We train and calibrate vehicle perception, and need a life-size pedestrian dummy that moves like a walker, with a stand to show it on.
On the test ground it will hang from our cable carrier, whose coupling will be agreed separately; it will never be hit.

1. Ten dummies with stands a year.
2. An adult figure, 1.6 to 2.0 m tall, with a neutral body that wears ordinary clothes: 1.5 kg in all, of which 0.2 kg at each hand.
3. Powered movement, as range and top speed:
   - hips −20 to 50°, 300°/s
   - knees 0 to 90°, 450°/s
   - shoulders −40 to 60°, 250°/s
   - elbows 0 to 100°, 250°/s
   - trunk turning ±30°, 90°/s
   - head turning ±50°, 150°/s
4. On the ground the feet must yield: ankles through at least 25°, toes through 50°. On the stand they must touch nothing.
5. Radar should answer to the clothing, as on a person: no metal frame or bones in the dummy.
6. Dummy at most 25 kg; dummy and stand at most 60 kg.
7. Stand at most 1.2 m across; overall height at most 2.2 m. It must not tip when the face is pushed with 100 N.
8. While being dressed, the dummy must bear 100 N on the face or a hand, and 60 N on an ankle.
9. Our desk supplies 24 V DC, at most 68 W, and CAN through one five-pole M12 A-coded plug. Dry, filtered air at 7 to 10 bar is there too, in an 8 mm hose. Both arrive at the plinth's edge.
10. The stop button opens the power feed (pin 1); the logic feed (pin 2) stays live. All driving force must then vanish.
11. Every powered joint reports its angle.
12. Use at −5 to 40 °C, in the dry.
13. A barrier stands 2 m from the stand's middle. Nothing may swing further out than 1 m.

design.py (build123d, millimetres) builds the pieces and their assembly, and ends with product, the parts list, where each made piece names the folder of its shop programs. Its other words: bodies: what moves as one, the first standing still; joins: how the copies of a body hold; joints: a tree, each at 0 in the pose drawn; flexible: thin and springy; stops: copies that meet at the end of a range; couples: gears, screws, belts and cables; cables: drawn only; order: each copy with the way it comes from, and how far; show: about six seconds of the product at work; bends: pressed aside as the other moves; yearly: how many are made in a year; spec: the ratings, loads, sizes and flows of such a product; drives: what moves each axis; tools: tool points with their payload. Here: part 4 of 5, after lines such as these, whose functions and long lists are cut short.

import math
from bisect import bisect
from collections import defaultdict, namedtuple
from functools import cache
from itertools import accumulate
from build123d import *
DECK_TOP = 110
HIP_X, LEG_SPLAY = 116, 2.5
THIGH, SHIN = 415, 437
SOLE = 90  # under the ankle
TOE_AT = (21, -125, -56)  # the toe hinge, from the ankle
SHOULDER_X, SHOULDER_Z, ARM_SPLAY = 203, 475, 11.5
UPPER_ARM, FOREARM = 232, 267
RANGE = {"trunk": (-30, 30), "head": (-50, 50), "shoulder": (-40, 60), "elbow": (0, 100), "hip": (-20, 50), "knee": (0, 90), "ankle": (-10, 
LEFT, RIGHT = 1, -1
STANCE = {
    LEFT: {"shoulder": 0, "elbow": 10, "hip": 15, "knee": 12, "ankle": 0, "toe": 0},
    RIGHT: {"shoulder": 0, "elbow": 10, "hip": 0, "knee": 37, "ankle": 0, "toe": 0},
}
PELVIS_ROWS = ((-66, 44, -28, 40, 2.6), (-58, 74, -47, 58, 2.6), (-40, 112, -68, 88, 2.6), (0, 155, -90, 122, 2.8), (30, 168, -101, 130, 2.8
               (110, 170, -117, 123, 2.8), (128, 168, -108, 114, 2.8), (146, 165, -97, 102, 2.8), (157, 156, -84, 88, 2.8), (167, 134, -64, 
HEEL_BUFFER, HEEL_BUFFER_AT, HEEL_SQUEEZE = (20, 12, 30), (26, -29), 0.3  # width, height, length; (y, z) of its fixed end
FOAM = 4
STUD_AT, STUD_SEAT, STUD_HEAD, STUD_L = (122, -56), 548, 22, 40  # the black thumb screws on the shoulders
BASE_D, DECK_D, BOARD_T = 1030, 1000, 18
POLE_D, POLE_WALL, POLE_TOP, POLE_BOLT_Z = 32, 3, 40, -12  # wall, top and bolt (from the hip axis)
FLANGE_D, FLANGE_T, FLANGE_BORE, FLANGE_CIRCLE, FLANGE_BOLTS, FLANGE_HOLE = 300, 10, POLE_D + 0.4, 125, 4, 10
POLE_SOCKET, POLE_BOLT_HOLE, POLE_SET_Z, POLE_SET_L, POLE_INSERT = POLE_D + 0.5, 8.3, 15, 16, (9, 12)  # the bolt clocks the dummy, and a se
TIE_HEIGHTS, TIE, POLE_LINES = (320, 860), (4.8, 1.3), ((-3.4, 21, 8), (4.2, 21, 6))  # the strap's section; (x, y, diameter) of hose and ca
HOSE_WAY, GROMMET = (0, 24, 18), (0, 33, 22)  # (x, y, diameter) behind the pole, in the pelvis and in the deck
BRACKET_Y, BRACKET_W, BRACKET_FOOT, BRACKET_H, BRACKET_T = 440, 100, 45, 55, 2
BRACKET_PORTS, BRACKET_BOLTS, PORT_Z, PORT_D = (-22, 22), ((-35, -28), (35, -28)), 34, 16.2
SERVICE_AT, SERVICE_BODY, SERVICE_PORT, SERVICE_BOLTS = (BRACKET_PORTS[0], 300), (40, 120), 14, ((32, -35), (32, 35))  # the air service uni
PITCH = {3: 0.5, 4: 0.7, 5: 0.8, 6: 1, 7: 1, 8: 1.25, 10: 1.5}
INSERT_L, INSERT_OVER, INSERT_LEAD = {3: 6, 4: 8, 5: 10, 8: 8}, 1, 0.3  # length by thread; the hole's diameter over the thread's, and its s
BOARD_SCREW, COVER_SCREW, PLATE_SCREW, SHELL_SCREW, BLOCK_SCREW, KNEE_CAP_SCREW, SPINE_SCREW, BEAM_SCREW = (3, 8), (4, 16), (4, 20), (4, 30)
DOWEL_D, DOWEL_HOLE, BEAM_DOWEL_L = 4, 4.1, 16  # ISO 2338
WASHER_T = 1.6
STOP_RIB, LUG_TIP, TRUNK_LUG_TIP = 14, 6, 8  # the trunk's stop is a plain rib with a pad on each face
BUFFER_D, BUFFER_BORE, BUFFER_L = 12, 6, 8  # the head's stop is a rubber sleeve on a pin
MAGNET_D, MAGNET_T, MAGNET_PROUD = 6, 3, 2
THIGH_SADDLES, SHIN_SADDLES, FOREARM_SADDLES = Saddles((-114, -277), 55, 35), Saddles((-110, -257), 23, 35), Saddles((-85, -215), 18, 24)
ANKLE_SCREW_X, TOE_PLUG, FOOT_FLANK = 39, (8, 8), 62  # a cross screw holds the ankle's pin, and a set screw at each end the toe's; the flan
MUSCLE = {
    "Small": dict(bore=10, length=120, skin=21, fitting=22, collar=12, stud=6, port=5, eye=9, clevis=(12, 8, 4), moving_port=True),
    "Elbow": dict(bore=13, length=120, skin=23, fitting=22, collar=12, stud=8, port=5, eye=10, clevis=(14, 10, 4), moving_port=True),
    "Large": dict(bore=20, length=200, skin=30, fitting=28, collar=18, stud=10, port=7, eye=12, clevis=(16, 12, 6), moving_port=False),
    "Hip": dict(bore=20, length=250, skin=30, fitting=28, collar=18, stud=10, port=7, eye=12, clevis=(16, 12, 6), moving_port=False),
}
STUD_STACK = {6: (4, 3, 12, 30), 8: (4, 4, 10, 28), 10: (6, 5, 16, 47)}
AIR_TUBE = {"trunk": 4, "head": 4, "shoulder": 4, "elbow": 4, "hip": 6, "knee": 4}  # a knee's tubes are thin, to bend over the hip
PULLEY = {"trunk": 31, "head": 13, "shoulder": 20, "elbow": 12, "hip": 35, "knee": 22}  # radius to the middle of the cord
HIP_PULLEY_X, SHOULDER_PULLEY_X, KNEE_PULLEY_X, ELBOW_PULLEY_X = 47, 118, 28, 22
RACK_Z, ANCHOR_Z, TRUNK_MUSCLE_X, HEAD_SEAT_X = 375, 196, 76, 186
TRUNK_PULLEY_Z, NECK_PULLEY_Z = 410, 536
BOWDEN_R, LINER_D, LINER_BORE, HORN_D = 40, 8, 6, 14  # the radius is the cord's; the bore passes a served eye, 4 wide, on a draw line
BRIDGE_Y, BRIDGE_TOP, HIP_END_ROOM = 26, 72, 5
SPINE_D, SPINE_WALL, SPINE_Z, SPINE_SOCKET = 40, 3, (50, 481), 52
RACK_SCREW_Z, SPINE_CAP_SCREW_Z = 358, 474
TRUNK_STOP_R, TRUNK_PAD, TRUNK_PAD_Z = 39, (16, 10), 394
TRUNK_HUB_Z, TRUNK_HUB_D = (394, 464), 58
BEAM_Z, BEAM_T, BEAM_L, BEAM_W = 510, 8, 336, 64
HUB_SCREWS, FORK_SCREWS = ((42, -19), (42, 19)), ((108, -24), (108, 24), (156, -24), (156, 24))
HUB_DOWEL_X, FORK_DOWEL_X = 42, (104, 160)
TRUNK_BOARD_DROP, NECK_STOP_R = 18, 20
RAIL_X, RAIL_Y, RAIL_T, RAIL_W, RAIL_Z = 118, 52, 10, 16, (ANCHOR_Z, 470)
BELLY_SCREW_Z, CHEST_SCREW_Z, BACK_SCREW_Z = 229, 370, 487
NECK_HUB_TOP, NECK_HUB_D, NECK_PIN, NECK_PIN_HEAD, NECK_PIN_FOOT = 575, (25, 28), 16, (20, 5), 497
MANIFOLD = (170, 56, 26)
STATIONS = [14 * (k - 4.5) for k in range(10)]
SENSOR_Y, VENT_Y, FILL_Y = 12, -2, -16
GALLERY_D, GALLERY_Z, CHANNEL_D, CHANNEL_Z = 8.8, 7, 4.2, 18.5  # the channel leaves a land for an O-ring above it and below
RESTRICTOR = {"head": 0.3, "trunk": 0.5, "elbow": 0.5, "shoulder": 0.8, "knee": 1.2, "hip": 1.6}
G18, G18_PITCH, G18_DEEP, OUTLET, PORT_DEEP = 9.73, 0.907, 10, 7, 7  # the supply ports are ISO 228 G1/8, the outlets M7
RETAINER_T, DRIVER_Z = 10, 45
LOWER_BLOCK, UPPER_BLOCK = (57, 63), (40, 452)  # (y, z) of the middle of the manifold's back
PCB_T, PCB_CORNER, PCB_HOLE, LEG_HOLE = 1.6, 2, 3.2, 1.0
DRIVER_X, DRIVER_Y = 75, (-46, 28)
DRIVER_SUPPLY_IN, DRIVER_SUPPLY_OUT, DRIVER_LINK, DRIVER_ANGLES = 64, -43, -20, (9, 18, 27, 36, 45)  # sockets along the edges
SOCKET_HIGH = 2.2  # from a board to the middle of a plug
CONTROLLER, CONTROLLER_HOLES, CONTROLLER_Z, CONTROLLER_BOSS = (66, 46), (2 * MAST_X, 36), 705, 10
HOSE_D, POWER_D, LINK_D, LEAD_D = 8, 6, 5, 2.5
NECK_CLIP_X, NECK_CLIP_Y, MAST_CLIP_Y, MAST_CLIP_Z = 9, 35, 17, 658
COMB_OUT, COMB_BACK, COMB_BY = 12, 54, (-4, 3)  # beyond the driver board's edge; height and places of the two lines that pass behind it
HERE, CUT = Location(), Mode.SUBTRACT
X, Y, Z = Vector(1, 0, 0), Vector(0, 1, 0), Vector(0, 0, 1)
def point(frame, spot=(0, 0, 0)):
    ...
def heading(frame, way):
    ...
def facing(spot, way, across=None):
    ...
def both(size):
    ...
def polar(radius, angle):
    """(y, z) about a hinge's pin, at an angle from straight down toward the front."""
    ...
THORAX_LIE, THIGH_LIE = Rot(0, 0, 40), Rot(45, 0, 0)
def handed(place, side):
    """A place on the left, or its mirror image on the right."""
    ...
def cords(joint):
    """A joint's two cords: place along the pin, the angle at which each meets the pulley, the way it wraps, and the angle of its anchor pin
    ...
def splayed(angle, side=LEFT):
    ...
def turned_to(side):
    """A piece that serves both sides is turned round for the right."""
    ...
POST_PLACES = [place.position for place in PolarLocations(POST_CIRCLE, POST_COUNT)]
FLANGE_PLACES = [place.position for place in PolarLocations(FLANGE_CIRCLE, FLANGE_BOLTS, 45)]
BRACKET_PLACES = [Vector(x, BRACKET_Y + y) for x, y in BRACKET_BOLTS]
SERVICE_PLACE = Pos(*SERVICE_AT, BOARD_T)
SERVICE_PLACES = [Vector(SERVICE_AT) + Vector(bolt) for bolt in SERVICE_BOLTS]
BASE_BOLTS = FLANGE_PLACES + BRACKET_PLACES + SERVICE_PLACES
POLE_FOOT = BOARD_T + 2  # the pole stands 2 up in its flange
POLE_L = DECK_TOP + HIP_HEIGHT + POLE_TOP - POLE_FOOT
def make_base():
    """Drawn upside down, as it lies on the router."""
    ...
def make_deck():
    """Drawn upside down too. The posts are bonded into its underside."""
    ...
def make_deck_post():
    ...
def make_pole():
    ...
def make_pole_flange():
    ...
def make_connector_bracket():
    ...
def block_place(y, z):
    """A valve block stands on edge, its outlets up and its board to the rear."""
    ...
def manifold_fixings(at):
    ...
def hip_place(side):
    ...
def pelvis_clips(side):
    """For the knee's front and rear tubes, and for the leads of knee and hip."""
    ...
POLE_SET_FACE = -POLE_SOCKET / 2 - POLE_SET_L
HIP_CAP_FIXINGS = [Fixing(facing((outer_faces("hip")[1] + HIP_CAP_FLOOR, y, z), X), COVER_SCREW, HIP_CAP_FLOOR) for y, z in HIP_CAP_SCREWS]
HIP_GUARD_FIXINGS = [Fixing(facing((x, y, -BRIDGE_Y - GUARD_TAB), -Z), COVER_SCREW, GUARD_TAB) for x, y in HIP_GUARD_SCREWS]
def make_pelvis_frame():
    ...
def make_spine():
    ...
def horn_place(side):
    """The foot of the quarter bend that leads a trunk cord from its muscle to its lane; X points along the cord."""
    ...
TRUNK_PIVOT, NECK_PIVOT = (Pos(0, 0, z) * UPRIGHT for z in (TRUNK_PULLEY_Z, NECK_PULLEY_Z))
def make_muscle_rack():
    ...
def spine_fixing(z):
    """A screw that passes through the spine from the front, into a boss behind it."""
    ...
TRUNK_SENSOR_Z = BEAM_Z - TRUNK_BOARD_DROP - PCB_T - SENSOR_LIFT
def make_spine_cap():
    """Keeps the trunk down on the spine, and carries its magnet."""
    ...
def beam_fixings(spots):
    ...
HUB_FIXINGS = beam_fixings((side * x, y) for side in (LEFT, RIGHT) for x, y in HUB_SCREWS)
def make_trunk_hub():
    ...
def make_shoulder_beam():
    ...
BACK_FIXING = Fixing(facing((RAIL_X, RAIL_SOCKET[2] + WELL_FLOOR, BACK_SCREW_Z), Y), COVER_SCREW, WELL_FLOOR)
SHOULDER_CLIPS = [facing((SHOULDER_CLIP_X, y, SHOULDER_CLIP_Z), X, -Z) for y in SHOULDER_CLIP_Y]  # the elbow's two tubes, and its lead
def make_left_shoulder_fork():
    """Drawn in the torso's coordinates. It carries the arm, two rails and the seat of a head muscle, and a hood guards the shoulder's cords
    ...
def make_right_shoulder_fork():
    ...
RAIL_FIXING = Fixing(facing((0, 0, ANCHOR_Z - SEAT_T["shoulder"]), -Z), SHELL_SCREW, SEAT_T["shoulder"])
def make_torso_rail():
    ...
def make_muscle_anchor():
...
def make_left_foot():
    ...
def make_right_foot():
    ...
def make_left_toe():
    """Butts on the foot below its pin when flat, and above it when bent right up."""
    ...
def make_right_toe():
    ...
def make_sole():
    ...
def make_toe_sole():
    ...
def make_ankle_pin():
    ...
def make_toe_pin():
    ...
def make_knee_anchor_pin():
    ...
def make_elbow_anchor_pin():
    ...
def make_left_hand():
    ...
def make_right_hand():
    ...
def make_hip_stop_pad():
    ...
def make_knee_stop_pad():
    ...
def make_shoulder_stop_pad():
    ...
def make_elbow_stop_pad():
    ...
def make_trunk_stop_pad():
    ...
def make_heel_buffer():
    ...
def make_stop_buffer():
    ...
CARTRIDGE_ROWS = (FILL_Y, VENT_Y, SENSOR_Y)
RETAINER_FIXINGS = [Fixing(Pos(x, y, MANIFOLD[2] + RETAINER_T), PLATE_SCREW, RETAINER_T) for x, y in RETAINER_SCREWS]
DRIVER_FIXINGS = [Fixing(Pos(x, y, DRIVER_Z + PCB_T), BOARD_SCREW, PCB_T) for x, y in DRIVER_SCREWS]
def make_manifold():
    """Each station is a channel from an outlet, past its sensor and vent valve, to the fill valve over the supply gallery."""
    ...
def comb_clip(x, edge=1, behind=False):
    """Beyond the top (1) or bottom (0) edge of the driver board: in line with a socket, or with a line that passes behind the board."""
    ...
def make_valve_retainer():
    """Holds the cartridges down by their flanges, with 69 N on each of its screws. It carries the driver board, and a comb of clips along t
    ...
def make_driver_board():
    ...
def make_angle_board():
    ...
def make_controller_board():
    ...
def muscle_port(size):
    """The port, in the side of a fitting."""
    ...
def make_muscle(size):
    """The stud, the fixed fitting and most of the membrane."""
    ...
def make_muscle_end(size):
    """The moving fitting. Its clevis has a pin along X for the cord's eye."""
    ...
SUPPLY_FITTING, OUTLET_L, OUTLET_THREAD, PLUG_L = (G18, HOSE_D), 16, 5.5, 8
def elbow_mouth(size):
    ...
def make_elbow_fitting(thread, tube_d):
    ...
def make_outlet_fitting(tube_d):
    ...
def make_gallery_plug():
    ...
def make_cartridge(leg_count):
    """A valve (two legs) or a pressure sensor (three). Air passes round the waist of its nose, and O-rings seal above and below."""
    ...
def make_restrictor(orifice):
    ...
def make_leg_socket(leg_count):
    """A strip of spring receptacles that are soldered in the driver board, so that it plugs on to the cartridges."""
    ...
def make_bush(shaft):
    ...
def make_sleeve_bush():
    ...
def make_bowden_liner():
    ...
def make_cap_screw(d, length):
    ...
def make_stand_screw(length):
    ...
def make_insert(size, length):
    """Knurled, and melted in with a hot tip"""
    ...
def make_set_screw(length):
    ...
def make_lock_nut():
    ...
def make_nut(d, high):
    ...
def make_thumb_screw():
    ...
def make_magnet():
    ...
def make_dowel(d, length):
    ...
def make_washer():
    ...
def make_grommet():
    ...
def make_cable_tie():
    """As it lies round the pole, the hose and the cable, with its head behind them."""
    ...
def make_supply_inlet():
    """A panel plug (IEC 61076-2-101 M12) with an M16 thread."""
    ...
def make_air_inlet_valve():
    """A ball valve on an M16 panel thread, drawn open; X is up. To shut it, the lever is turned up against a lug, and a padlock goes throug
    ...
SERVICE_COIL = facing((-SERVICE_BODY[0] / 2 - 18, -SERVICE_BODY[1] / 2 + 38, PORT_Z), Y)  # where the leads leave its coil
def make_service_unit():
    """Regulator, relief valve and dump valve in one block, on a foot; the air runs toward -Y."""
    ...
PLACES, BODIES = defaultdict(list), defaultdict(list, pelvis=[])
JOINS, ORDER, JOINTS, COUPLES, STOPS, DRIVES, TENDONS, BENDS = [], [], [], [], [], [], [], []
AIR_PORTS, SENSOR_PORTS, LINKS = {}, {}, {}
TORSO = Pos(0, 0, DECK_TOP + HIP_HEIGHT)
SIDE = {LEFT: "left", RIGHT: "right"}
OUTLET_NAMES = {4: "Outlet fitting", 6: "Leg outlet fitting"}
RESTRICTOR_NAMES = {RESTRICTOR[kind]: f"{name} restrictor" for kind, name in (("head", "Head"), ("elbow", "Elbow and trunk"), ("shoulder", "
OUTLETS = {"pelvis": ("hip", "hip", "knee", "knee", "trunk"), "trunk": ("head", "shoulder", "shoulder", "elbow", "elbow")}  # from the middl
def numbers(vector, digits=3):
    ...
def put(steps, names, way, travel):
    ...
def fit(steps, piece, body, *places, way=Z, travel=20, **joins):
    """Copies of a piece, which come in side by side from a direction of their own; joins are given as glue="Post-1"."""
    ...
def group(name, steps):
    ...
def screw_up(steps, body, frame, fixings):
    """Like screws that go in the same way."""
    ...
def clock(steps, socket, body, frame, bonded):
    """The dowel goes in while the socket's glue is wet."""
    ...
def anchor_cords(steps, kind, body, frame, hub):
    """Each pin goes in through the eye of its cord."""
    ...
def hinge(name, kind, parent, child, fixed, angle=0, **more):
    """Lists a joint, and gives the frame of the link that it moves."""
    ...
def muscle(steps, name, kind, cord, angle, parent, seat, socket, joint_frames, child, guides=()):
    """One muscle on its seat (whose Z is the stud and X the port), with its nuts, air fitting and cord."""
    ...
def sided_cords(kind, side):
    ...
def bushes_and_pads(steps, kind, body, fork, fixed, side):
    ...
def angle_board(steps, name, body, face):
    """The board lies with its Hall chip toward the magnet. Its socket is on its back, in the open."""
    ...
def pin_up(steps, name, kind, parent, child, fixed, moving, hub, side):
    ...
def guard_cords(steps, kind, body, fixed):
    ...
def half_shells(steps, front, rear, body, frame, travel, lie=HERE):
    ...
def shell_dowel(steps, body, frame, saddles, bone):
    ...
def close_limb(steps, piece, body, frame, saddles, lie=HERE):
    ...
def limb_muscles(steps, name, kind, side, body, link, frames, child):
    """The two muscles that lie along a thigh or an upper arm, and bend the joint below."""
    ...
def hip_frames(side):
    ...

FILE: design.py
def build_leg(dummy, side):
    word, angle, (hip_at, _) = SIDE[side], STANCE[side], hip_frames(side)
    thigh, shin, foot, toe = (f"{word} {link}" for link in ("thigh", "shin", "foot", "toe"))
    Word, lifted = word.capitalize(), {f"{word} hip": 45 - angle["hip"], f"{word} knee": 75 - angle["knee"]}
    hip = hinge(f"{word} hip", "hip", "pelvis", thigh, hip_at, angle["hip"])
    LINKS[thigh] = upper = hip * splayed(LEG_SPLAY, side)
    knee_at = upper * Pos(0, 0, -THIGH)
    lower = hinge(f"{word} knee", "knee", thigh, shin, knee_at, angle["knee"])
    ankle_at = lower * Pos(0, 0, -SHIN)
    sole = hinge(f"{word} ankle", "ankle", shin, foot, ankle_at, angle["ankle"], holds_by="load", after=lifted)  # the ground moves ankle and toe
    toe_at = sole * Pos(side * TOE_AT[0], *TOE_AT[1:])
    tip = hinge(f"{word} toe", "toe", foot, toe, toe_at, angle["toe"], holds_by="load", after=lifted)
    laid = HERE if side == LEFT else Pos(0, 0, FOAM) * Rot(0, 180, 0)

    steps = []
    foot_shell = fit(steps, f"{Word} foot", foot, sole)
    toe_shell = fit(steps, f"{Word} toe", toe, tip, way=-Y, travel=30)
    fit(steps, "Toe pin", foot, toe_at * facing((0, 0, 0), X * side), travel=110)
    for fixing in TOE_FIXINGS:
        fit(steps, "Toe set screw", foot, sole * handed(fixing.seat, side), travel=22)
    fit(steps, "Sole", foot, sole * Pos(0, 0, -SOLE) * laid, way=Z * -side, travel=5, glue=foot_shell)
    fit(steps, "Toe sole", toe, tip * Pos(0, 0, -SOLE - TOE_AT[2]) * laid, way=Z * -side, travel=5, glue=toe_shell)
    foot_unit = group(foot, steps)

    steps = []
    hub = fit(steps, "Knee hub", shin, lower)
    anchor_cords(steps, "knee", shin, lower, hub)
    bone = fit(steps, "Shin tube", shin, lower, way=-Z, travel=55, glue=hub)
    clock(steps, "knee hub", shin, lower, hub)
    shell_dowel(steps, shin, lower, SHIN_SADDLES, bone)
    ankle = fit(steps, f"{Word} ankle", shin, ankle_at, way=-Z, travel=80, glue=bone)
    clock(steps, "ankle", shin, ankle_at, ankle)
    BENDS.append([fit(steps, "Heel buffer", shin, ankle_at * HEEL * facing((0, *HEEL_BUFFER_AT), -Y, X), way=-Y, travel=30, glue=ankle), foot_shell])
    put(steps, foot_unit, heading(sole * HEEL, -Z), 70)
    fit(steps, "Ankle pin", foot, sole * facing((0, 0, 0), X * side, Z), travel=105)
    fit(steps, "Cross screw", foot, sole * handed(ANKLE_SCREW, side), travel=50)
    shin_unit = group(shin, steps)
    for kind, pair in (("ankle", [foot_shell, ankle]), ("toe", [toe_shell, foot_shell])):
        STOPS.extend({"joint": f"{word} {kind}", "at": end - angle[kind], "between": pair} for end in RANGE[kind])

    steps = []
    hub = fit(steps, "Hip hub", thigh, hip * turned_to(side))
    anchor_cords(steps, "hip", thigh, hip * turned_to(side), hub)
    bone = fit(steps, "Thigh tube", thigh, upper, way=-Z, travel=55, glue=hub)
    clock(steps, "hip hub", thigh, upper, hub)
    shell_dowel(steps, thigh, upper, THIGH_SADDLES, bone)
    limb_muscles(steps, f"{word} knee", "knee", side, thigh, upper, (knee_at, lower), shin)
    fork = fit(steps, "Knee fork", thigh, knee_at * turned_to(side), way=-Z, travel=55, glue=bone)
    clock(steps, "knee fork", thigh, knee_at, fork)
    bushes_and_pads(steps, "knee", thigh, fork, knee_at, side)
    put(steps, shin_unit, heading(upper, -Z), 60)
    pin_up(steps, f"{word} knee", "knee", thigh, shin, knee_at, lower, lower, side)
    guard_cords(steps, "knee", thigh, knee_at)
    fit(steps, "Knee cap", shin, lower, way=-Y, travel=50)
    screw_up(steps, shin, lower, [KNEE_CAP_FIXING])
    close_limb(steps, f"{Word} shin", shin, lower, SHIN_SADDLES)
    put(dummy, group(f"{word} leg", steps), -Z, 80)
    pin_up(dummy, f"{word} hip", "hip", "pelvis", thigh, hip_at, hip, hip * turned_to(side), side)
    for piece, way, travel, fixings in (("Hip guard", -Z, 70, HIP_GUARD_FIXINGS), ("Hip cap", X, 90, HIP_CAP_FIXINGS)):
        fit(dummy, piece, "pelvis", TORSO * hip_place(side), way=way, travel=travel)
        screw_up(dummy, "pelvis", TORSO * hip_place(side), fixings)


def build_arm(dummy, side):
    word, angle = SIDE[side], STANCE[side]
    Word, arm, forearm = word.capitalize(), f"{word} upper arm", f"{word} forearm"
    shoulder_at = TORSO * Pos(side * SHOULDER_X, 0, SHOULDER_Z)
    shoulder = hinge(f"{word} shoulder", "shoulder", "trunk", arm, shoulder_at, angle["shoulder"])
    LINKS[arm] = upper = shoulder * splayed(ARM_SPLAY, side)
    elbow_at = upper * Pos(0, 0, -UPPER_ARM)
    LINKS[forearm] = lower = hinge(f"{word} elbow", "elbow", arm, forearm, elbow_at, angle["elbow"])

    steps = []
    hub = fit(steps, "Elbow hub", forearm, lower)
    anchor_cords(steps, "elbow", forearm, lower, hub)
    bone = fit(steps, "Forearm tube", forearm, lower, way=-Z, travel=40, glue=hub)
    clock(steps, "elbow hub", forearm, lower, hub)
    shell_dowel(steps, forearm, lower, FOREARM_SADDLES, bone)
    wrist = lower * Pos(0, 0, -FOREARM)
    clock(steps, "hand", forearm, wrist, fit(steps, f"{Word} hand", forearm, wrist, way=-Z, travel=40, glue=bone))
    forearm_unit = group(forearm, steps)

    steps = []
    hub = fit(steps, "Shoulder hub", arm, shoulder * turned_to(side))
    anchor_cords(steps, "shoulder", arm, shoulder * turned_to(side), hub)
    bone = fit(steps, "Upper arm tube", arm, upper, way=-Z, travel=55, glue=hub)
    clock(steps, "shoulder hub", arm, upper, hub)
    limb_muscles(steps, f"{word} elbow", "elbow", side, arm, upper, (elbow_at, lower), forearm)
    fork = fit(steps, "Elbow fork", arm, elbow_at * turned_to(side), way=-Z, travel=40, glue=bone)
    clock(steps, "elbow fork", arm, elbow_at, fork)
    bushes_and_pads(steps, "elbow", arm, fork, elbow_at, side)
    put(steps, forearm_unit, heading(upper, -Z), 45)
    pin_up(steps, f"{word} elbow", "elbow", arm, forearm, elbow_at, lower, lower, side)
    guard_cords(steps, "elbow", arm, elbow_at)
    close_limb(steps, f"{Word} forearm", forearm, lower, FOREARM_SADDLES)
    arm_unit = group(f"{word} arm", steps)

    steps = []
    fit(steps, "Muscle anchor", "trunk", TORSO * Pos(side * RAIL_X, 0, ANCHOR_Z))
    for cord in sided_cords("shoulder", side):
        y = polar(PULLEY["shoulder"], cord[1])[0]
        seat = TORSO * facing((side * RAIL_X, y, ANCHOR_Z), -Z, Vector(-side, math.copysign(1, y), 0).normalized())
        muscle(steps, f"{word} shoulder", "shoulder", cord, angle["shoulder"], "trunk", seat, Z, (shoulder_at, shoulder), arm)
    rails = []
    for y in both(RAIL_Y):
        rails.append(fit(steps, "Torso rail", "trunk", TORSO * Pos(side * RAIL_X, y, 0), travel=10))
        screw_up(steps, "trunk", TORSO * Pos(side * RAIL_X, y, 0), [RAIL_FIXING])
    rail_unit = group(f"{word} shoulder drive", steps)

    steps = []
    fork = fit(steps, f"{Word} shoulder fork", "trunk", TORSO)
    JOINS.extend([rail, fork, "glue"] for rail in rails)
    bushes_and_pads(steps, "shoulder", "trunk", fork, shoulder_at, side)
    put(steps, arm_unit, -Z, 50)
    pin_up(steps, f"{word} shoulder", "shoulder", "trunk", arm, shoulder_at, shoulder, shoulder * turned_to(side), side)
    put(steps, rail_unit, -Z, 40)
    put(dummy, group(f"{word} arm module", steps), X * side, 100)
    fix_to_beam(dummy, [side * x for x in FORK_DOWEL_X], beam_fixings((side * x, y) for x, y in FORK_SCREWS))


def fix_to_beam(steps, dowel_xs, fixings):
    """Two dowels take the shear, and the screws the pull."""
    fit(steps, f"Dowel {DOWEL_D}x{BEAM_DOWEL_L}", "trunk", *(TORSO * Pos(x, 0, BEAM_Z + BEAM_T - BEAM_DOWEL_L) for x in dowel_xs), travel=BEAM_DOWEL_L + 1, press="Shoulder beam-1")
    screw_up(steps, "trunk", TORSO, fixings)


def build_valve_block(dummy, name, body, at, feeds):
    """feeds: for the gallery's two ends, the way that the hose leaves, or None for a plug."""
    steps, (length, width, _) = [], MANIFOLD
    board = fit(steps, "Valve driver board", body, at * Pos(0, 0, DRIVER_Z))
    for piece, rows in (("Valve socket", (FILL_Y, VENT_Y)), ("Sensor socket", (SENSOR_Y,))):
        fit(steps, piece, body, *(at * Pos(x, y, 0) for y in rows for x in STATIONS), way=-Z, travel=5, solder=board)
    driver = group(f"driver of the {name}", steps)

    steps = []
    manifold, stations = fit(steps, "Manifold", body, at), list(zip(STATIONS, OUTLETS[body][::-1] + OUTLETS[body]))
    for orifice in sorted({RESTRICTOR[kind] for kind in OUTLETS[body]}):
        ports = [at * Pos(x, y, 0) for x, kind in stations if RESTRICTOR[kind] == orifice for y in (FILL_Y, VENT_Y)]
        fit(steps, RESTRICTOR_NAMES[orifice], body, *ports, travel=18, press=manifold)
    for tube_d, piece in OUTLET_NAMES.items():
        xs = [x for x, kind in stations if AIR_TUBE[kind] == tube_d]
        if xs:
            fit(steps, piece, body, *(at * facing((x, width / 2, CHANNEL_Z), Y) for x in xs), travel=8)
    for end, way in zip((-1, 1), feeds):
        port = at * facing((end * length / 2, FILL_Y, GALLERY_Z), X * end, way)
        fit(steps, "Supply fitting" if way else "Gallery plug", body, port, travel=10)
        AIR_PORTS[name, end] = body, port * elbow_mouth(SUPPLY_FITTING)
    for piece, y in zip(("Fill valve", "Vent valve", "Pressure sensor"), CARTRIDGE_ROWS):
        fit(steps, piece, body, *(at * Pos(x, y, 0) for x in STATIONS), travel=14)
    fit(steps, "Valve retainer", body, at, travel=28)
    screw_up(steps, body, at, RETAINER_FIXINGS)
    put(steps, driver, heading(at, Z), 15)
    screw_up(steps, body, at, DRIVER_FIXINGS)
    put(dummy, group(name, steps), Y, 60)
    screw_up(dummy, body, HERE, manifold_fixings(at))


def build_pelvis(dummy):
    frame = fit(dummy, "Pelvis frame", "pelvis", TORSO)
    fit(dummy, "Pole insert", "pelvis", TORSO * facing((0, POLE_SET_FACE, POLE_SET_Z), -Y), press=frame)
    for side in SIDE:
        bushes_and_pads(dummy, "hip", "pelvis", frame, hip_frames(side)[0], side)
    spine = fit(dummy, "Spine", "pelvis", TORSO, travel=75, glue=frame)
    clock(dummy, "spine", "pelvis", TORSO, frame)
    pivot = TORSO * TRUNK_PIVOT
    hinge("trunk", "trunk", "pelvis", "trunk", pivot)
    for side, cord in zip(SIDE, cords("trunk")):
        bend = [("pelvis", point(TORSO * horn_place(side), (BOWDEN_R * (1 - math.cos(a)), 0, BOWDEN_R * math.sin(a))), heading(horn_place(side), (math.sin(a), 0, math.cos(a))))
                for a in (k * math.pi / 6 for k in range(4))]
        muscle(dummy, "trunk", "trunk", cord, 0, "pelvis", TORSO * facing((side * TRUNK_MUSCLE_X, 0, BRIDGE_TOP), -Z, X * side), Y, (pivot, pivot), "trunk", bend)
    steps = []
    rack = fit(steps, "Muscle rack", "pelvis", TORSO, glue=spine)
    for side in SIDE:
        fit(steps, "Bowden liner", "pelvis", TORSO * horn_place(side), glue=rack)
        steps[-1] = {"put": steps[-1]["put"], "in_place": "threaded"}
        for cord in sided_cords("hip", side):
            seat = TORSO * facing((side * HIP_PULLEY_X, polar(PULLEY["hip"], cord[1])[0], RACK_Z), Z, X * -side)
            muscle(steps, f"{SIDE[side]} hip", "hip", cord, STANCE[side]["hip"], "pelvis", seat, -Z, hip_frames(side), f"{SIDE[side]} thigh")
    fit(steps, "Trunk stop pad", "pelvis", *(TORSO * facing((way * STOP_RIB / 2, TRUNK_STOP_R, TRUNK_PAD_Z), X * way, Y) for way in (1, -1)), way=Y, glue=rack)
    put(dummy, group("hip drive", steps), Z, 420)
    screw_up(dummy, "pelvis", TORSO, [spine_fixing(RACK_SCREW_Z)])
    build_valve_block(dummy, "lower valve block", "pelvis", TORSO * block_place(*LOWER_BLOCK), (Y, -Y))


def build_trunk(dummy):
    steps = []
    hub = fit(steps, "Trunk hub", "trunk", TORSO)
    anchor_cords(steps, "trunk", "trunk", TORSO * TRUNK_PIVOT, hub)
    for z, out in zip(TRUNK_HUB_Z, (-Z, Z)):
        fit(steps, f"Bush {SPINE_D}", "trunk", TORSO * facing((0, 0, z), out), travel=32, press=hub)
    put(dummy, group("trunk bearing", steps), Z, 100)
    cap = fit(dummy, "Spine cap", "pelvis", TORSO, travel=50)
    screw_up(dummy, "pelvis", TORSO, [spine_fixing(SPINE_CAP_SCREW_Z)])
    fit(dummy, "Magnet", "pelvis", TORSO * Pos(0, 0, TRUNK_SENSOR_Z + MAGNET_PROUD - MAGNET_T), travel=6, glue=cap)

    steps = []
    hinge("head", "head", "trunk", "head", TORSO * NECK_PIVOT)
    hub = fit(steps, "Neck hub", "head", TORSO)
    anchor_cords(steps, "head", "head", TORSO * NECK_PIVOT, hub)
    for piece, z, out in ((f"Bush {NECK_PIN}", NECK_HUB_FOOT, -Z), ("Sleeve bush", NECK_HUB_TOP, Z)):
        fit(steps, piece, "head", TORSO * facing((0, 0, z), out), travel=22, press=hub)
    pin = fit(steps, "Neck pin", "trunk", TORSO, travel=170)
    fit(steps, "Magnet", "trunk", TORSO * Pos(0, 0, NECK_PIN_TOP - MAGNET_T), travel=6, glue=pin)
    angle_board(steps, "head", "head", TORSO * NECK_SENSOR)
    for way in (1, -1):
        board = TORSO * controller_place(way)
        fit(steps, "Controller board", "head", board)
        screw_up(steps, "head", TORSO, controller_fixings(way))
        SENSOR_PORTS["controller", way] = "head", board * facing((0, -CONTROLLER[1] / 2, PCB_T + SOCKET_HIGH), -Y)
    neck = group("neck", steps)

    steps = []
    beam = fit(steps, "Shoulder beam", "trunk", TORSO * Pos(0, 0, BEAM_Z))
    fit(steps, "Stop pin", "trunk", TORSO * Pos(0, -NECK_STOP_R, BEAM_Z), glue=beam)
    fit(steps, "Stop buffer", "trunk", TORSO * Pos(0, -NECK_STOP_R, BEAM_Z + BEAM_T), travel=10, glue=beam)
    fit(steps, "Neck socket", "trunk", TORSO, way=-Z)
    fit(steps, "Neck guard", "trunk", TORSO)
    screw_up(steps, "trunk", TORSO, NECK_FIXINGS)
    put(steps, neck, Z, 55)
    fit(steps, "Cross screw", "trunk", TORSO * NECK_CROSS_SCREW, travel=40)
    angle_board(steps, "trunk", "trunk", TORSO * Pos(0, 0, TRUNK_SENSOR_Z))
    put(dummy, group("shoulder beam", steps), Z, 40)
    fix_to_beam(dummy, both(HUB_DOWEL_X), HUB_FIXINGS)

def build_head_drive(dummy):
    pivot = TORSO * NECK_PIVOT
    for side, cord in zip(SIDE, cords("head")):
        muscle(dummy, "head", "head", cord, 0, "trunk", TORSO * facing((side * HEAD_SEAT_X, PULLEY["head"], NECK_PULLEY_Z), X * side, Y), X * side, (pivot, pivot), "head")


def build_stand():
    steps = []
    flange = fit(steps, "Pole flange", "pelvis", Pos(0, 0, BOARD_T))
    fit(steps, "Pole", "pelvis", Pos(0, 0, POLE_FOOT), weld=flange)  # MAG fillet all round
    pole = group("pole", steps)
    steps, bracket = [], Pos(0, BRACKET_Y, BOARD_T)
    fit(steps, "Base", "pelvis", Rot(0, 180, 0))
    put(steps, pole, Z, 20)
    fit(steps, "Connector bracket", "pelvis", bracket)
    fit(steps, "Air service unit", "pelvis", SERVICE_PLACE)
    posts = [fit(steps, "Deck post", "pelvis", Pos(spot + Z * BOARD_T)) for spot in POST_PLACES]
    for piece, spots in (("Stand screw", POST_PLACES + BRACKET_PLACES + SERVICE_PLACES), ("Flange screw", FLANGE_PLACES)):
        fit(steps, piece, "pelvis", *(facing(spot, -Z) for spot in spots), travel=43)
    fit(steps, "Stand nut", "pelvis", *(Pos(spot + Z * (BOARD_T + (FLANGE_T if spot in FLANGE_PLACES else BRACKET_T))) for spot in BASE_BOLTS))
    for piece, x in zip(("Air inlet valve", "Supply inlet"), BRACKET_PORTS):
        fit(steps, piece, "pelvis", bracket * facing((x, 0, PORT_Z), Y, Z))
        fit(steps, "Panel nut", "pelvis", bracket * facing((x, -BRACKET_T, PORT_Z), -Y))
    deck = fit(steps, "Deck", "pelvis", Pos(0, 0, DECK_TOP - BOARD_T) * Rot(0, 180, 0), way=-Z, travel=POLE_L)
    JOINS.extend([post, deck, "glue"] for post in posts)
    fit(steps, "Deck grommet", "pelvis", Pos(*GROMMET[:2], DECK_TOP), press=deck)
    return group("stand", steps)


def close_body(steps):
    for word in SIDE.values():
        close_limb(steps, f"{word.capitalize()} thigh", f"{word} thigh", LINKS[f"{word} thigh"], THIGH_SADDLES, THIGH_LIE)
    half_shells(steps, "Face", "Skull", "head", TORSO, 140)
    screw_up(steps, "head", TORSO, HEAD_FIXINGS)
    for front, rear, z, lie in (("Belly", "Loin", BELLY_SCREW_Z, HERE), ("Chest", "Back", CHEST_SCREW_Z, THORAX_LIE)):
        half_shells(steps, front, rear, "trunk", TORSO, 140, lie)
        seats = [TORSO * facing(*seat) for seat in rail_screws(z)]
        for pair in (seats[:2], seats[2:]):
            fit(steps, "Rail screw", "trunk", *pair, travel=45)
    screw_up(steps, "trunk", TORSO, [BACK_FIXING._replace(seat=handed(BACK_FIXING.seat, side)) for side in SIDE])
    fit(steps, "Shoulder thumb screw", "trunk", *(TORSO * Pos(x, STUD_AT[1], STUD_SEAT) for x in both(STUD_AT[0])), travel=60)
    half_shells(steps, "Pelvis front", "Pelvis rear", "pelvis", TORSO, 140)
    screw_up(steps, "pelvis", TORSO, PELVIS_FIXINGS)


def build_all():
    dummy, last = [], []
    build_pelvis(dummy)
    build_trunk(dummy)
    for build_limb in (build_leg, build_arm):
        for side in SIDE:
            build_limb(dummy, side)
    build_head_drive(dummy)
    build_valve_block(dummy, "upper valve block", "trunk", TORSO * block_place(*UPPER_BLOCK), (-Y, None))
    put(last, build_stand(), Z, 0)
    put(last, group("dummy", dummy), Z, 100)
    for piece, way, travel in (("Pole bolt", -1, 75), ("Pole nut", 1, 20)):
        face = TORSO * facing((0, way * BRIDGE_Y, POLE_BOLT_Z), Y * way)
        fit(last, "Pole washer", "pelvis", face)
        fit(last, piece, "pelvis", face * Pos(0, 0, WASHER_T), travel=travel)
    fit(last, "Pole set screw", "pelvis", TORSO * facing((0, -POLE_D / 2 - POLE_SET_L, POLE_SET_Z), -Y))
    fit(last, "Cable tie", "pelvis", *(Pos(0, 0, z) for z in TIE_HEIGHTS), tie="Pole-1")
    last[-1] = {"put": last[-1]["put"], "in_place": "tied"}
    close_body(last)
    ORDER.extend(last)


build_all()


# ======== Tubes and leads

BLUE, GREY, BLACK = "#2f62c8 plastic", "#c9c9c4 plastic", "black rubber"


def cable(d, finish, points):
    return {"d": d, "finish": finish, "through": [[body, numbers(spot, 2), numbers(way)] for body, spot, way in points]}


def run(d, finish, start, via, end):
    """From one port to another in easy curves, by way of free points (body, place) and clips (body, place, direction)."""
    spots = [point(start[1]), *(spot for _, spot, *_ in via), point(end[1])]
    middle = [(body, spot, way[0] if way else ((after - spot).normalized() + (spot - before).normalized()).normalized()) for (body, spot, *way), before, after in zip(via, spots, spots[2:])]
    return cable(d, finish, [(start[0], spots[0], heading(start[1], Z)), *middle, (end[0], spots[-1], heading(end[1], -Z))])


def on(body, side, *spots):
    """Points on a body: in a limb's own frame, or else in the torso's; x is given for the left side."""
    return [(body, point(LINKS.get(body, TORSO), (side * x, y, z))) for x, y, z in spots]


def held(body, place, way=1):
    """A line in a clip, running along the clip's Z or against it."""
    return [(body, point(place), heading(place, Z * way))]


VALVE_BLOCKS = {"pelvis": TORSO * block_place(*LOWER_BLOCK), "trunk": TORSO * block_place(*UPPER_BLOCK)}


def outlet(body, side, k):
    """The k-th outlet from the middle of a valve block."""
    return body, VALVE_BLOCKS[body] * facing((-side * STATIONS[5 + k], MANIFOLD[1] / 2 + OUTLET_L, CHANNEL_Z), Y)


def driver_socket(body, x, edge=1):
    return body, VALVE_BLOCKS[body] * facing((x, DRIVER_Y[edge], DRIVER_Z + PCB_T + SOCKET_HIGH), Y * (2 * edge - 1))


def comb(body, x, way, edge=1, behind=False):
    """A line in the comb of a valve block, on its way up (1) or down (-1)."""
    return held(body, VALVE_BLOCKS[body] * comb_clip(x, edge, behind), way)


def behind_upper_block(x, way):
    return [spot for edge in (0, 1)[::way] for spot in comb("trunk", x, way, edge, True)]


def air_tubes(side):
    """A knee's tubes cross the hip in a slack bow between a clip on the frame and one on the hub's sleeve, and an elbow's pass through the shoulder's axis: these joints bend them, but don't draw on them."""
    word = SIDE[side]
    pelvis, trunk, thigh, arm = (lambda *spots, body=body: on(body, side, *spots) for body in ("pelvis", "trunk", f"{word} thigh", f"{word} upper arm"))
    hip_bows = pelvis((101, -52, 30), (101, 52, 36))
    over_hip = lambda k: held("pelvis", TORSO * pelvis_clips(side)[0][k], -1) + [hip_bows[k]] + held(f"{word} thigh", hip_frames(side)[1] * sleeve_clips(side)[k], -1)
    over_shoulder = lambda k: held("trunk", TORSO * handed(SHOULDER_CLIPS[k], side))
    if side == LEFT:  # the front muscle is the inner one of a left limb, and the outer one of a right limb
        front, rear = thigh((-55, -15, 14), (-60, -33, -11)), thigh((-56, 15, 13), (-59, 29, -6), (-42, 45, -35), (-18, 50, -83))
        flexor, extensor = arm((35, 30, -71), (12, 33, -91), (-18, 21, -111)), []
    else:
        front, rear = thigh((-55, -15, 14), (-60, -30, -4), (-54, -43, -28), (-23, -50, -82)), thigh((-56, 15, 13), (-60, 31, -12))
        flexor, extensor = arm((63, -10, -57), (61, -47, -95)), []
    routes = {
        "pelvis": ((f"{word} hip", True, pelvis((10, 68, 142), (18, 37, 195), (24, -1, 246), (22, -27, 293))),
                   (f"{word} hip", False, pelvis((22, 70, 148), (24, 43, 242))),
                   (f"{word} knee", True, pelvis((45, 61, 158), (72, 45, 164), (94, 38, 142)) + over_hip(1) + rear),
                   (f"{word} knee", False, pelvis((64, 68, 158), (83, 40, 182), (99, -2, 173), (102, -37, 132)) + over_hip(0) + front),
                   ("trunk", side == LEFT, pelvis((70, 76, 120), (93, 78, 122), (114, 56, 105)))),
        "trunk": (("head", side == RIGHT, trunk((15, 62, 516), (34, 71, 525), (97, 76, 520))),
                  (f"{word} shoulder", False, trunk((30, 55, 517), (57, 44, 524), (86, 34, 503), (99, 29, 447), (93, 23, 329))),
                  (f"{word} shoulder", True, trunk((42, 54, 511), (61, 40, 512), (74, 27, 501), (86, 13, 475), (92, 5, 421), (97, 15, 336))),
                  (f"{word} elbow", True, trunk((60, 55, 519), (98, 43, 527), (159, 34, 506)) + over_shoulder(0) + trunk((234, 22, 512), (258, 0, SHOULDER_Z)) + flexor),
                  (f"{word} elbow", False, trunk((74, 56, 517), (100, 50, 525), (169, 40, 503)) + over_shoulder(1) + trunk((238, 30, 502), (282, 0, SHOULDER_Z)) + extensor))}
    return [run(AIR_TUBE[kind], BLUE, outlet(body, side, k), via, AIR_PORTS[joint, flexes]) for body in routes for k, (kind, (joint, flexes, via)) in enumerate(zip(OUTLETS[body], routes[body]))]


def sensor_leads():
    """Each is clipped at both ends, but a shoulder's only at the driver board. A knee's passes through the hip's axis, and an elbow's through the shoulder's."""
    pelvis, trunk, head = (lambda *spots, body=body: on(body, LEFT, *spots) for body in ("pelvis", "trunk", "head"))
    down_the_back = trunk((0, 37, 496), (-2, 58, 506), (-3, 79, 508)) + behind_upper_block(COMB_BY[1], -1) + trunk((-36, 89, 363)) + pelvis((-35, 72, 167), (-15, 81, 129))
    from_head = (head((2, -40, 599)) + held("head", TORSO * mast_clips(-1)[1]) + head((NECK_CLIP_X, 0, 674)) + held("head", TORSO * mast_clips(1)[1], -1)
                 + head((32, 23, 604)) + held("trunk", TORSO * NECK_CLIPS[2], -1) + trunk((2, 50, 521)))
    routes = {"pelvis": [("trunk", down_the_back)], "trunk": [("head", from_head)]}
    for side, word in SIDE.items():
        pelvis, trunk, thigh, arm = (lambda *spots, body=body: on(body, side, *spots) for body in ("pelvis", "trunk", f"{word} thigh", f"{word} upper arm"))
        from_fork = lambda body, joint, length: held(body, LINKS[body] * Pos(0, 0, -length) * turned_to(side) * fork_clip(joint))
        on_cheek = lambda k: held("pelvis", TORSO * pelvis_clips(side)[1][k])
        if side == LEFT:  # the sockets are all on the right of the driver boards
            hip, knee = pelvis((88, 82, 107), (33, 79, 128), (5, 90, 130)), pelvis((84, 79, 112), (15, 81, 111), (-16, 99, 122))
            shoulder, elbow = trunk((61, 80, 517), (2, 82, 521)), trunk((41, 71, 538), (-5, 80, 530))
        else:
            hip, knee = pelvis((76, 94, 128), (46, 104, 124)), pelvis((89, 81, 119), (59, 99, 126))
            shoulder, elbow = trunk((74, 75, 509), (52, 83, 514)), trunk((87, 70, 521), (53, 87, 510))
        routes["pelvis"] += [
            (f"{word} hip", pelvis((162, 35, 7)) + on_cheek(1) + pelvis((151, 31, 46), (137, 33, 54), (108, 38, 57), (105, 65, 86)) + hip),
            (f"{word} knee", from_fork(f"{word} thigh", "knee", THIGH) + thigh((38, -5 * side, -277), (38, -5 * side, -130)) + held(f"{word} thigh", LINKS[f"{word} thigh"] * thigh_clip(side))
             + pelvis((174, 0, 0), (164, 26, 11)) + on_cheek(0) + pelvis((146, 29, 48), (135, 29, 55), (109, 33, 59), (104, 63, 95)) + knee)]
        routes["trunk"] += [
            (f"{word} shoulder", trunk((91, 39, 478), (85, 64, 496)) + shoulder),
            (f"{word} elbow", from_fork(f"{word} upper arm", "elbow", UPPER_ARM) + arm((48, -1, -176), (54, -13, -98)) + trunk((250, 0, SHOULDER_Z), (218, 36, 497))
             + held("trunk", TORSO * handed(SHOULDER_CLIPS[2], side), -1) + trunk((147, 51, 507), (114, 58, 516)) + elbow)]
    return [run(LEAD_D, GREY, SENSOR_PORTS[joint], via + comb(body, x, -1), driver_socket(body, x)) for body in routes for x, (joint, via) in zip(DRIVER_ANGLES, routes[body])]


def mains():
    """Air, power and CAN from the bracket up the pole, on up the spine, and from each driver board to its controller. Waist and neck are crossed in long, bowed spans."""
    pelvis, trunk = (lambda *spots, body=body: on(body, LEFT, *spots) for body in ("pelvis", "trunk"))
    from_bracket = lambda x, rise=0: ("pelvis", facing((x, BRACKET_Y - 16, BOARD_T + PORT_Z + rise), -Y))
    service = lambda way: ("pelvis", SERVICE_PLACE * facing((0, way * (SERVICE_BODY[1] / 2 + SERVICE_PORT), PORT_Z), Y * way))
    stand = lambda *spots: [("pelvis", Vector(spot)) for spot in spots]
    up_pole = lambda x, y, _: [("pelvis", Vector(x, GROMMET[1] + 36, BOARD_T + PORT_Z), -Y), *(("pelvis", Vector(x, GROMMET[1], z), Z) for z in (DECK_TOP - BOARD_T - 4, DECK_TOP + 8)),
                               *(("pelvis", Vector(x, y, z), Z) for z in TIE_HEIGHTS), ("pelvis", point(TORSO, (x, HOSE_WAY[1], PELVIS_ROWS[0][0])), Z)]
    to_head = lambda k, way, *bow: held("trunk", TORSO * NECK_CLIPS[k]) + on("head", LEFT, *bow) + held("head", TORSO * mast_clips(way)[0])
    return [
        run(HOSE_D, BLACK, from_bracket(BRACKET_PORTS[0]), [], service(1)),
        run(HOSE_D, BLACK, service(-1), up_pole(*POLE_LINES[0]) + pelvis((-12, 29, -42), (-41, 42, -23), (-90, 61, 0)), AIR_PORTS["lower valve block", 1]),
        run(HOSE_D, BLUE, AIR_PORTS["lower valve block", -1], pelvis((93, 63, 107), (55, 66, 145)) + trunk((56, 69, 350)), AIR_PORTS["upper valve block", -1]),
        *(run(1.5, finish, from_bracket(BRACKET_PORTS[1] + x, 5.5), stand((10 + x, 400 - x, 74), (-30 + x, 345 - x, 82), (-58 + x, 312, 76)), ("pelvis", SERVICE_PLACE * Pos(x, 0, 0) * SERVICE_COIL))
          for x, finish in ((-1, BLACK), (1, GREY))),
        run(POWER_D, BLACK, from_bracket(BRACKET_PORTS[1]), stand((24, 240, 52)) + up_pole(*POLE_LINES[1]) + pelvis((-2, 34, -43), (-39, 84, -29), (-58, 101, -14)) + comb("pelvis", DRIVER_SUPPLY_IN, 1, 0),
            driver_socket("pelvis", DRIVER_SUPPLY_IN, 0)),
        run(POWER_D, BLACK, driver_socket("pelvis", DRIVER_SUPPLY_OUT), comb("pelvis", DRIVER_SUPPLY_OUT, 1) + pelvis((16, 71, 161), (2, 36, 199)) + trunk((-10, 69, 342))
            + comb("trunk", DRIVER_SUPPLY_IN, 1, 0), driver_socket("trunk", DRIVER_SUPPLY_IN, 0)),
        run(LINK_D, GREY, driver_socket("trunk", DRIVER_LINK), comb("trunk", DRIVER_LINK, 1) + trunk((10, 45, 517)) + to_head(1, 1, (-21, 32, 611)), SENSOR_PORTS["controller", 1]),
        run(LINK_D, GREY, driver_socket("pelvis", DRIVER_LINK), comb("pelvis", DRIVER_LINK, 1) + pelvis((14, 79, 133), (-11, 63, 172)) + trunk((2, 56, 343)) + behind_upper_block(COMB_BY[0], 1)
            + trunk((3, 89, 505), (-7, 42, 527)) + to_head(0, -1), SENSOR_PORTS["controller", -1]),
    ]



GAIT = (  # hip, knee, shoulder, elbow through one stride
    (26, 5, -22, 15), (15, 15, -10, 15), (0, 8, 5, 25), (-15, 8, 25, 45), (-10, 40, 28, 55), (10, 66, 10, 40), (30, 50, -12, 25), (32, 16, -26, 18))
FOOT_BALANCE = 44  # the foot's weight keeps it on its buffer until the shin leans back so far; from there on it hangs plumb, as far as its stop


def stride():
    steps = []
    for k in range(1, 2 * len(GAIT) + 1):
        turn = math.sin(2 * math.pi * k / len(GAIT))
        move = {"trunk": round(12 * turn), "head": round(45 * math.sin(math.pi * k / len(GAIT)))}
        for side, ahead in ((LEFT, 0), (RIGHT, len(GAIT) // 2)):
            pose = dict(zip(("hip", "knee", "shoulder", "elbow"), GAIT[(k + ahead) % len(GAIT)]))
            pose["ankle"] = max(RANGE["ankle"][0], min(0, FOOT_BALANCE + pose["hip"] - pose["knee"]))
            move |= {f"{SIDE[side]} {joint}": angle - STANCE[side][joint] for joint, angle in pose.items()}
        steps.append({"move": move, "seconds": 0.35, "steady": True})
    return [*steps, {"move": dict.fromkeys(steps[0]["move"], 0), "seconds": 0.6}]


if __name__ == "__main__":
    assembly = Compound(children=[
        *[place * make_base() for place in PLACES["Base"]],  # Base
        *[place * make_deck() for place in PLACES["Deck"]],  # Deck
        *[place * make_deck_post() for place in PLACES["Deck post"]],  # Deck post
        *[place * make_pole() for place in PLACES["Pole"]],  # Pole
        *[place * make_pole_flange() for place in PLACES["Pole flange"]],  # Pole flange
        *[place * make_connector_bracket() for place in PLACES["Connector bracket"]],  # Connector bracket
        *[place * make_pelvis_frame() for place in PLACES["Pelvis frame"]],  # Pelvis frame
        *[place * make_spine() for place in PLACES["Spine"]],  # Spine
        *[place * make_muscle_rack() for place in PLACES["Muscle rack"]],  # Muscle rack
        *[place * make_spine_cap() for place in PLACES["Spine cap"]],  # Spine cap
        *[place * make_trunk_hub() for place in PLACES["Trunk hub"]],  # Trunk hub
        *[place * make_shoulder_beam() for place in PLACES["Shoulder beam"]],  # Shoulder beam
        *[place * make_left_shoulder_fork() for place in PLACES["Left shoulder fork"]],  # Left shoulder fork
        *[place * make_right_shoulder_fork() for place in PLACES["Right shoulder fork"]],  # Right shoulder fork
        *[place * make_torso_rail() for place in PLACES["Torso rail"]],  # Torso rail
        *[place * make_muscle_anchor() for place in PLACES["Muscle anchor"]],  # Muscle anchor
        *[place * make_neck_hub() for place in PLACES["Neck hub"]],  # Neck hub
        *[place * make_neck_pin() for place in PLACES["Neck pin"]],  # Neck pin
        *[place * make_neck_socket() for place in PLACES["Neck socket"]],  # Neck socket
        *[place * make_neck_guard() for place in PLACES["Neck guard"]],  # Neck guard
        *[place * make_face() for place in PLACES["Face"]],  # Face
        *[place * make_skull() for place in PLACES["Skull"]],  # Skull
        *[place * make_chest() for place in PLACES["Chest"]],  # Chest
        *[place * make_back() for place in PLACES["Back"]],  # Back
        *[place * make_belly() for place in PLACES["Belly"]],  # Belly
        *[place * make_loin() for place in PLACES["Loin"]],  # Loin
        *[place * make_pelvis_front() for place in PLACES["Pelvis front"]],  # Pelvis front
        *[place * make_pelvis_rear() for place in PLACES["Pelvis rear"]],  # Pelvis rear
        *[place * make_hip_cap() for place in PLACES["Hip cap"]],  # Hip cap
        *[place * make_hip_hub() for place in PLACES["Hip hub"]],  # Hip hub
        *[place * make_hip_pin() for place in PLACES["Hip pin"]],  # Hip pin
        *[place * make_hip_guard() for place in PLACES["Hip guard"]],  # Hip guard
        *[place * make_thigh_tube() for place in PLACES["Thigh tube"]],  # Thigh tube
        *[place * make_knee_fork() for place in PLACES["Knee fork"]],  # Knee fork
        *[place * make_knee_hub() for place in PLACES["Knee hub"]],  # Knee hub
        *[place * make_knee_pin() for place in PLACES["Knee pin"]],  # Knee pin
        *[place * make_knee_guard() for place in PLACES["Knee guard"]],  # Knee guard
        *[place * make_knee_cap() for place in PLACES["Knee cap"]],  # Knee cap
        *[place * make_shin_tube() for place in PLACES["Shin tube"]],  # Shin tube
        *[place * make_left_thigh_front() for place in PLACES["Left thigh front"]],  # Left thigh front
        *[place * make_left_thigh_rear() for place in PLACES["Left thigh rear"]],  # Left thigh rear
        *[place * make_right_thigh_front() for place in PLACES["Right thigh front"]],  # Right thigh front
        *[place * make_right_thigh_rear() for place in PLACES["Right thigh rear"]],  # Right thigh rear
        *[place * make_left_shin_front() for place in PLACES["Left shin front"]],  # Left shin front
        *[place * make_left_shin_rear() for place in PLACES["Left shin rear"]],  # Left shin rear
        *[place * make_right_shin_front() for place in PLACES["Right shin front"]],  # Right shin front
        *[place * make_right_shin_rear() for place in PLACES["Right shin rear"]],  # Right shin rear
        *[place * make_left_ankle() for place in PLACES["Left ankle"]],  # Left ankle
        *[place * make_right_ankle() for place in PLACES["Right ankle"]],  # Right ankle
        *[place * make_left_foot() for place in PLACES["Left foot"]],  # Left foot
        *[place * make_right_foot() for place in PLACES["Right foot"]],  # Right foot
        *[place * make_left_toe() for place in PLACES["Left toe"]],  # Left toe
        *[place * make_right_toe() for place in PLACES["Right toe"]],  # Right toe
        *[place * make_ankle_pin() for place in PLACES["Ankle pin"]],  # Ankle pin
        *[place * make_toe_pin() for place in PLACES["Toe pin"]],  # Toe pin
        *[place * make_knee_anchor_pin() for place in PLACES["Knee anchor pin"]],  # Knee anchor pin
        *[place * make_elbow_anchor_pin() for place in PLACES["Elbow anchor pin"]],  # Elbow anchor pin
        *[place * make_sole() for place in PLACES["Sole"]],  # Sole
        *[place * make_toe_sole() for place in PLACES["Toe sole"]],  # Toe sole
        *[place * make_shoulder_hub() for place in PLACES["Shoulder hub"]],  # Shoulder hub
        *[place * make_shoulder_pin() for place in PLACES["Shoulder pin"]],  # Shoulder pin
        *[place * make_upper_arm_tube() for place in PLACES["Upper arm tube"]],  # Upper arm tube
        *[place * make_elbow_fork() for place in PLACES["Elbow fork"]],  # Elbow fork
        *[place * make_elbow_hub() for place in PLACES["Elbow hub"]],  # Elbow hub
        *[place * make_elbow_pin() for place in PLACES["Elbow pin"]],  # Elbow pin
        *[place * make_elbow_guard() for place in PLACES["Elbow guard"]],  # Elbow guard
        *[place * make_forearm_tube() for place in PLACES["Forearm tube"]],  # Forearm tube
        *[place * make_left_forearm_front() for place in PLACES["Left forearm front"]],  # Left forearm front
        *[place * make_left_forearm_rear() for place in PLACES["Left forearm rear"]],  # Left forearm rear
        *[place * make_right_forearm_front() for place in PLACES["Right forearm front"]],  # Right forearm front
        *[place * make_right_forearm_rear() for place in PLACES["Right forearm rear"]],  # Right forearm rear
        *[place * make_left_hand() for place in PLACES["Left hand"]],  # Left hand
        *[place * make_right_hand() for place in PLACES["Right hand"]],  # Right hand
        *[place * make_hip_stop_pad() for place in PLACES["Hip stop pad"]],  # Hip stop pad
        *[place * make_knee_stop_pad() for place in PLACES["Knee stop pad"]],  # Knee stop pad
        *[place * make_shoulder_stop_pad() for place in PLACES["Shoulder stop pad"]],  # Shoulder stop pad
        *[place * make_elbow_stop_pad() for place in PLACES["Elbow stop pad"]],  # Elbow stop pad
        *[place * make_trunk_stop_pad() for place in PLACES["Trunk stop pad"]],  # Trunk stop pad
        *[place * make_stop_buffer() for place in PLACES["Stop buffer"]],  # Stop buffer
        *[place * make_heel_buffer() for place in PLACES["Heel buffer"]],  # Heel buffer
        *[place * make_manifold() for place in PLACES["Manifold"]],  # Manifold
        *[place * make_valve_retainer() for place in PLACES["Valve retainer"]],  # Valve retainer
        *[place * make_driver_board() for place in PLACES["Valve driver board"]],  # Valve driver board
        *[place * make_controller_board() for place in PLACES["Controller board"]],  # Controller board
        *[place * make_angle_board() for place in PLACES["Angle board"]],  # Angle board
        *[place * make_muscle("Small") for place in PLACES["Small muscle"]],  # Small muscle
        *[place * make_muscle("Elbow") for place in PLACES["Elbow muscle"]],  # Elbow muscle
        *[place * make_muscle("Large") for place in PLACES["Large muscle"]],  # Large muscle
        *[place * make_muscle("Hip") for place in PLACES["Hip muscle"]],  # Hip muscle
        *[place * make_muscle_end("Small") for place in PLACES["Small muscle end"]],  # Small muscle end
        *[place * make_muscle_end("Elbow") for place in PLACES["Elbow muscle end"]],  # Elbow muscle end
        *[place * make_muscle_end("Large") for place in PLACES["Large muscle end"]],  # Large muscle end
        *[place * make_muscle_end("Hip") for place in PLACES["Hip muscle end"]],  # Hip muscle end
        *[place * make_elbow_fitting(5, 4) for place in PLACES["Muscle fitting"]],  # Muscle fitting
        *[place * make_elbow_fitting(7, 4) for place in PLACES["Torso muscle fitting"]],  # Torso muscle fitting
        *[place * make_elbow_fitting(7, 6) for place in PLACES["Leg muscle fitting"]],  # Leg muscle fitting
        *[place * make_elbow_fitting(*SUPPLY_FITTING) for place in PLACES["Supply fitting"]],  # Supply fitting
        *[place * make_outlet_fitting(4) for place in PLACES["Outlet fitting"]],  # Outlet fitting
        *[place * make_outlet_fitting(6) for place in PLACES["Leg outlet fitting"]],  # Leg outlet fitting
        *[place * make_gallery_plug() for place in PLACES["Gallery plug"]],  # Gallery plug
        *[place * make_cartridge(2) for place in PLACES["Fill valve"]],  # Fill valve
        *[place * make_cartridge(2) for place in PLACES["Vent valve"]],  # Vent valve
        *[place * make_cartridge(3) for place in PLACES["Pressure sensor"]],  # Pressure sensor
        *[place * make_restrictor(RESTRICTOR["head"]) for place in PLACES["Head restrictor"]],  # Head restrictor
        *[place * make_restrictor(RESTRICTOR["elbow"]) for place in PLACES["Elbow and trunk restrictor"]],  # Elbow and trunk restrictor
        *[place * make_restrictor(RESTRICTOR["shoulder"]) for place in PLACES["Shoulder restrictor"]],  # Shoulder restrictor
        *[place * make_restrictor(RESTRICTOR["knee"]) for place in PLACES["Knee restrictor"]],  # Knee restrictor
        *[place * make_restrictor(RESTRICTOR["hip"]) for place in PLACES["Hip restrictor"]],  # Hip restrictor
        *[place * make_leg_socket(2) for place in PLACES["Valve socket"]],  # Valve socket
        *[place * make_leg_socket(3) for place in PLACES["Sensor socket"]],  # Sensor socket
        *[place * make_bowden_liner() for place in PLACES["Bowden liner"]],  # Bowden liner
        *[place * make_bush(12) for place in PLACES["Bush 12"]],  # Bush 12
        *[place * make_bush(16) for place in PLACES["Bush 16"]],  # Bush 16
        *[place * make_bush(40) for place in PLACES["Bush 40"]],  # Bush 40
        *[place * make_sleeve_bush() for place in PLACES["Sleeve bush"]],  # Sleeve bush
        *[place * make_magnet() for place in PLACES["Magnet"]],  # Magnet
        *[place * make_dowel(BUFFER_BORE, BEAM_T + BUFFER_L) for place in PLACES["Stop pin"]],  # Stop pin
        *[place * make_dowel(4, 16) for place in PLACES["Anchor pin 4x16"]],  # Anchor pin 4x16
        *[place * make_dowel(6, 12) for place in PLACES["Anchor pin 6x12"]],  # Anchor pin 6x12
        *[place * make_dowel(4, 16) for place in PLACES["Dowel 4x16"]],  # Dowel 4x16
        *[place * make_dowel(4, 24) for place in PLACES["Dowel 4x24"]],  # Dowel 4x24
        *[place * make_dowel(4, 35) for place in PLACES["Dowel 4x35"]],  # Dowel 4x35
        *[place * make_dowel(4, 50) for place in PLACES["Dowel 4x50"]],  # Dowel 4x50
        *[place * make_nut(6, STUD_STACK[6][1]) for place in PLACES["Nut M6"]],  # Nut M6
        *[place * make_nut(8, STUD_STACK[8][1]) for place in PLACES["Nut M8"]],  # Nut M8
        *[place * make_nut(10, STUD_STACK[10][1]) for place in PLACES["Nut M10"]],  # Nut M10
        *[place * make_nut(6, STUD_STACK[6][2]) for place in PLACES["Tension nut M6"]],  # Tension nut M6
        *[place * make_nut(8, STUD_STACK[8][2]) for place in PLACES["Tension nut M8"]],  # Tension nut M8
        *[place * make_nut(10, STUD_STACK[10][2]) for place in PLACES["Tension nut M10"]],  # Tension nut M10
        *[place * make_cap_screw(4, 20) for place in PLACES["Cross screw"]],  # Cross screw
        *[place * make_cap_screw(4, 12) for place in PLACES["Rail screw"]],  # Rail screw
        *[place * make_cap_screw(*BOARD_SCREW) for place in PLACES["Screw M3x8"]],  # Screw M3x8
        *[place * make_cap_screw(*COVER_SCREW) for place in PLACES["Screw M4x16"]],  # Screw M4x16
        *[place * make_cap_screw(*PLATE_SCREW) for place in PLACES["Screw M4x20"]],  # Screw M4x20
        *[place * make_cap_screw(*SHELL_SCREW) for place in PLACES["Screw M4x30"]],  # Screw M4x30
        *[place * make_cap_screw(*BLOCK_SCREW) for place in PLACES["Screw M4x35"]],  # Screw M4x35
        *[place * make_cap_screw(*KNEE_CAP_SCREW) for place in PLACES["Screw M4x50"]],  # Screw M4x50
        *[place * make_cap_screw(*SPINE_SCREW) for place in PLACES["Screw M4x60"]],  # Screw M4x60
        *[place * make_cap_screw(*BEAM_SCREW) for place in PLACES["Screw M5x20"]],  # Screw M5x20
        *[place * make_set_screw(TOE_PLUG[1]) for place in PLACES["Toe set screw"]],  # Toe set screw

        *[place * make_thumb_screw() for place in PLACES["Shoulder thumb screw"]],  # Shoulder thumb screw
        *[place * make_stand_screw(30) for place in PLACES["Stand screw"]],  # Stand screw
        *[place * make_stand_screw(40) for place in PLACES["Flange screw"]],  # Flange screw
        *[place * make_lock_nut() for place in PLACES["Stand nut"]],  # Stand nut
        *[place * make_cap_screw(8, 65) for place in PLACES["Pole bolt"]],  # Pole bolt
        *[place * make_washer() for place in PLACES["Pole washer"]],  # Pole washer
        *[place * make_lock_nut() for place in PLACES["Pole nut"]],  # Pole nut
        *[place * make_insert(3, INSERT_L[3]) for place in PLACES["Insert M3"]],  # Insert M3
        *[place * make_insert(4, INSERT_L[4]) for place in PLACES["Insert M4"]],  # Insert M4
        *[place * make_insert(5, INSERT_L[5]) for place in PLACES["Insert M5"]],  # Insert M5
        *[place * make_insert(8, INSERT_L[8]) for place in PLACES["Insert M8"]],  # Insert M8
        *[place * make_insert(8, POLE_INSERT[1]) for place in PLACES["Pole insert"]],  # Pole insert
        *[place * make_set_screw(POLE_SET_L) for place in PLACES["Pole set screw"]],  # Pole set screw
        *[place * make_cable_tie() for place in PLACES["Cable tie"]],  # Cable tie
        *[place * make_grommet() for place in PLACES["Deck grommet"]],  # Deck grommet
        *[place * make_air_inlet_valve() for place in PLACES["Air inlet valve"]],  # Air inlet valve
        *[place * make_supply_inlet() for place in PLACES["Supply inlet"]],  # Supply inlet
        *[place * make_nut(16, 3) for place in PLACES["Panel nut"]],  # Panel nut
        *[place * make_service_unit() for place in PLACES["Air service unit"]],  # Air service unit
    ])

SHELL, WHITE, SKIN_TONE, FRAME = (("PA12", f"{colour} plastic") for colour in ("#e3ddcb", "#f6f1ea", "#d4b997", "#d6cdb2"))
GLASS_TUBE = ("PA6-GF30", "#ded8c4 plastic")
PULTRUDED_TUBE = ("pultruded GFRP", "#ded8c4 plastic")
LAMINATE = ("phenolic laminate", "#c9c296 plastic")
NYLON = {"material": "PA6-GF30", "finish": "white plastic"}


def thread(male, d, pitch, start, end, at=HERE):
    return {"male": male, "d": d, "pitch": pitch, "from": numbers(point(at, (0, 0, start))), "to": numbers(point(at, (0, 0, end)))}


def made(stuff, *names):
    return {name: {"folder": name.lower().replace(" ", "_"), "material": stuff[0], "finish": stuff[1]} for name in names}


def muscle_entries(size, grams):
    m = MUSCLE[size]
    unit = {"bought": f"pneumatic muscle actuator {m['bore']} x {m['length']}, 6 bar, polymer fittings with M{m['stud']} stud and clevis", "material": "rubber CR", "finish": "black rubber"}
    stud, port = thread(True, m["stud"], PITCH[m["stud"]], 0, STUD_STACK[m["stud"]][3]), thread(False, m["port"], PITCH[m["port"]], 0, -PORT_DEEP, muscle_port(size))
    return {f"{size} muscle": {**unit, "grams": grams[0], "threads": [stud] if m["moving_port"] else [stud, port]},
            f"{size} muscle end": {**unit, "grams": grams[1], "threads": [port] if m["moving_port"] else []}}


product = {
    "name": "Articulated pedestrian target dummy with air muscles, on its display stand",
    "yearly": 10,
    "pieces": {
        **made(("MDF", "white paint"), "Base"),
        **made(("MDF", "#141418 paint"), "Deck"),
        **made(("aluminium 6061-T6", "aluminium"), "Deck post"),
        **made(("mild steel S235", "black paint"), "Pole", "Pole flange"),
        **made(("steel DC01", "black paint"), "Connector bracket"),
        **made(FRAME, "Pelvis frame", "Muscle rack", "Spine cap", "Trunk hub", "Left shoulder fork", "Right shoulder fork", "Neck hub", "Neck socket", "Neck guard", "Hip hub", "Hip guard",
               "Knee fork", "Knee hub", "Knee guard", "Valve retainer"),
        **made(GLASS_TUBE, "Spine", "Thigh tube", "Shin tube", "Forearm tube"),
        **made(PULTRUDED_TUBE, "Upper arm tube"),
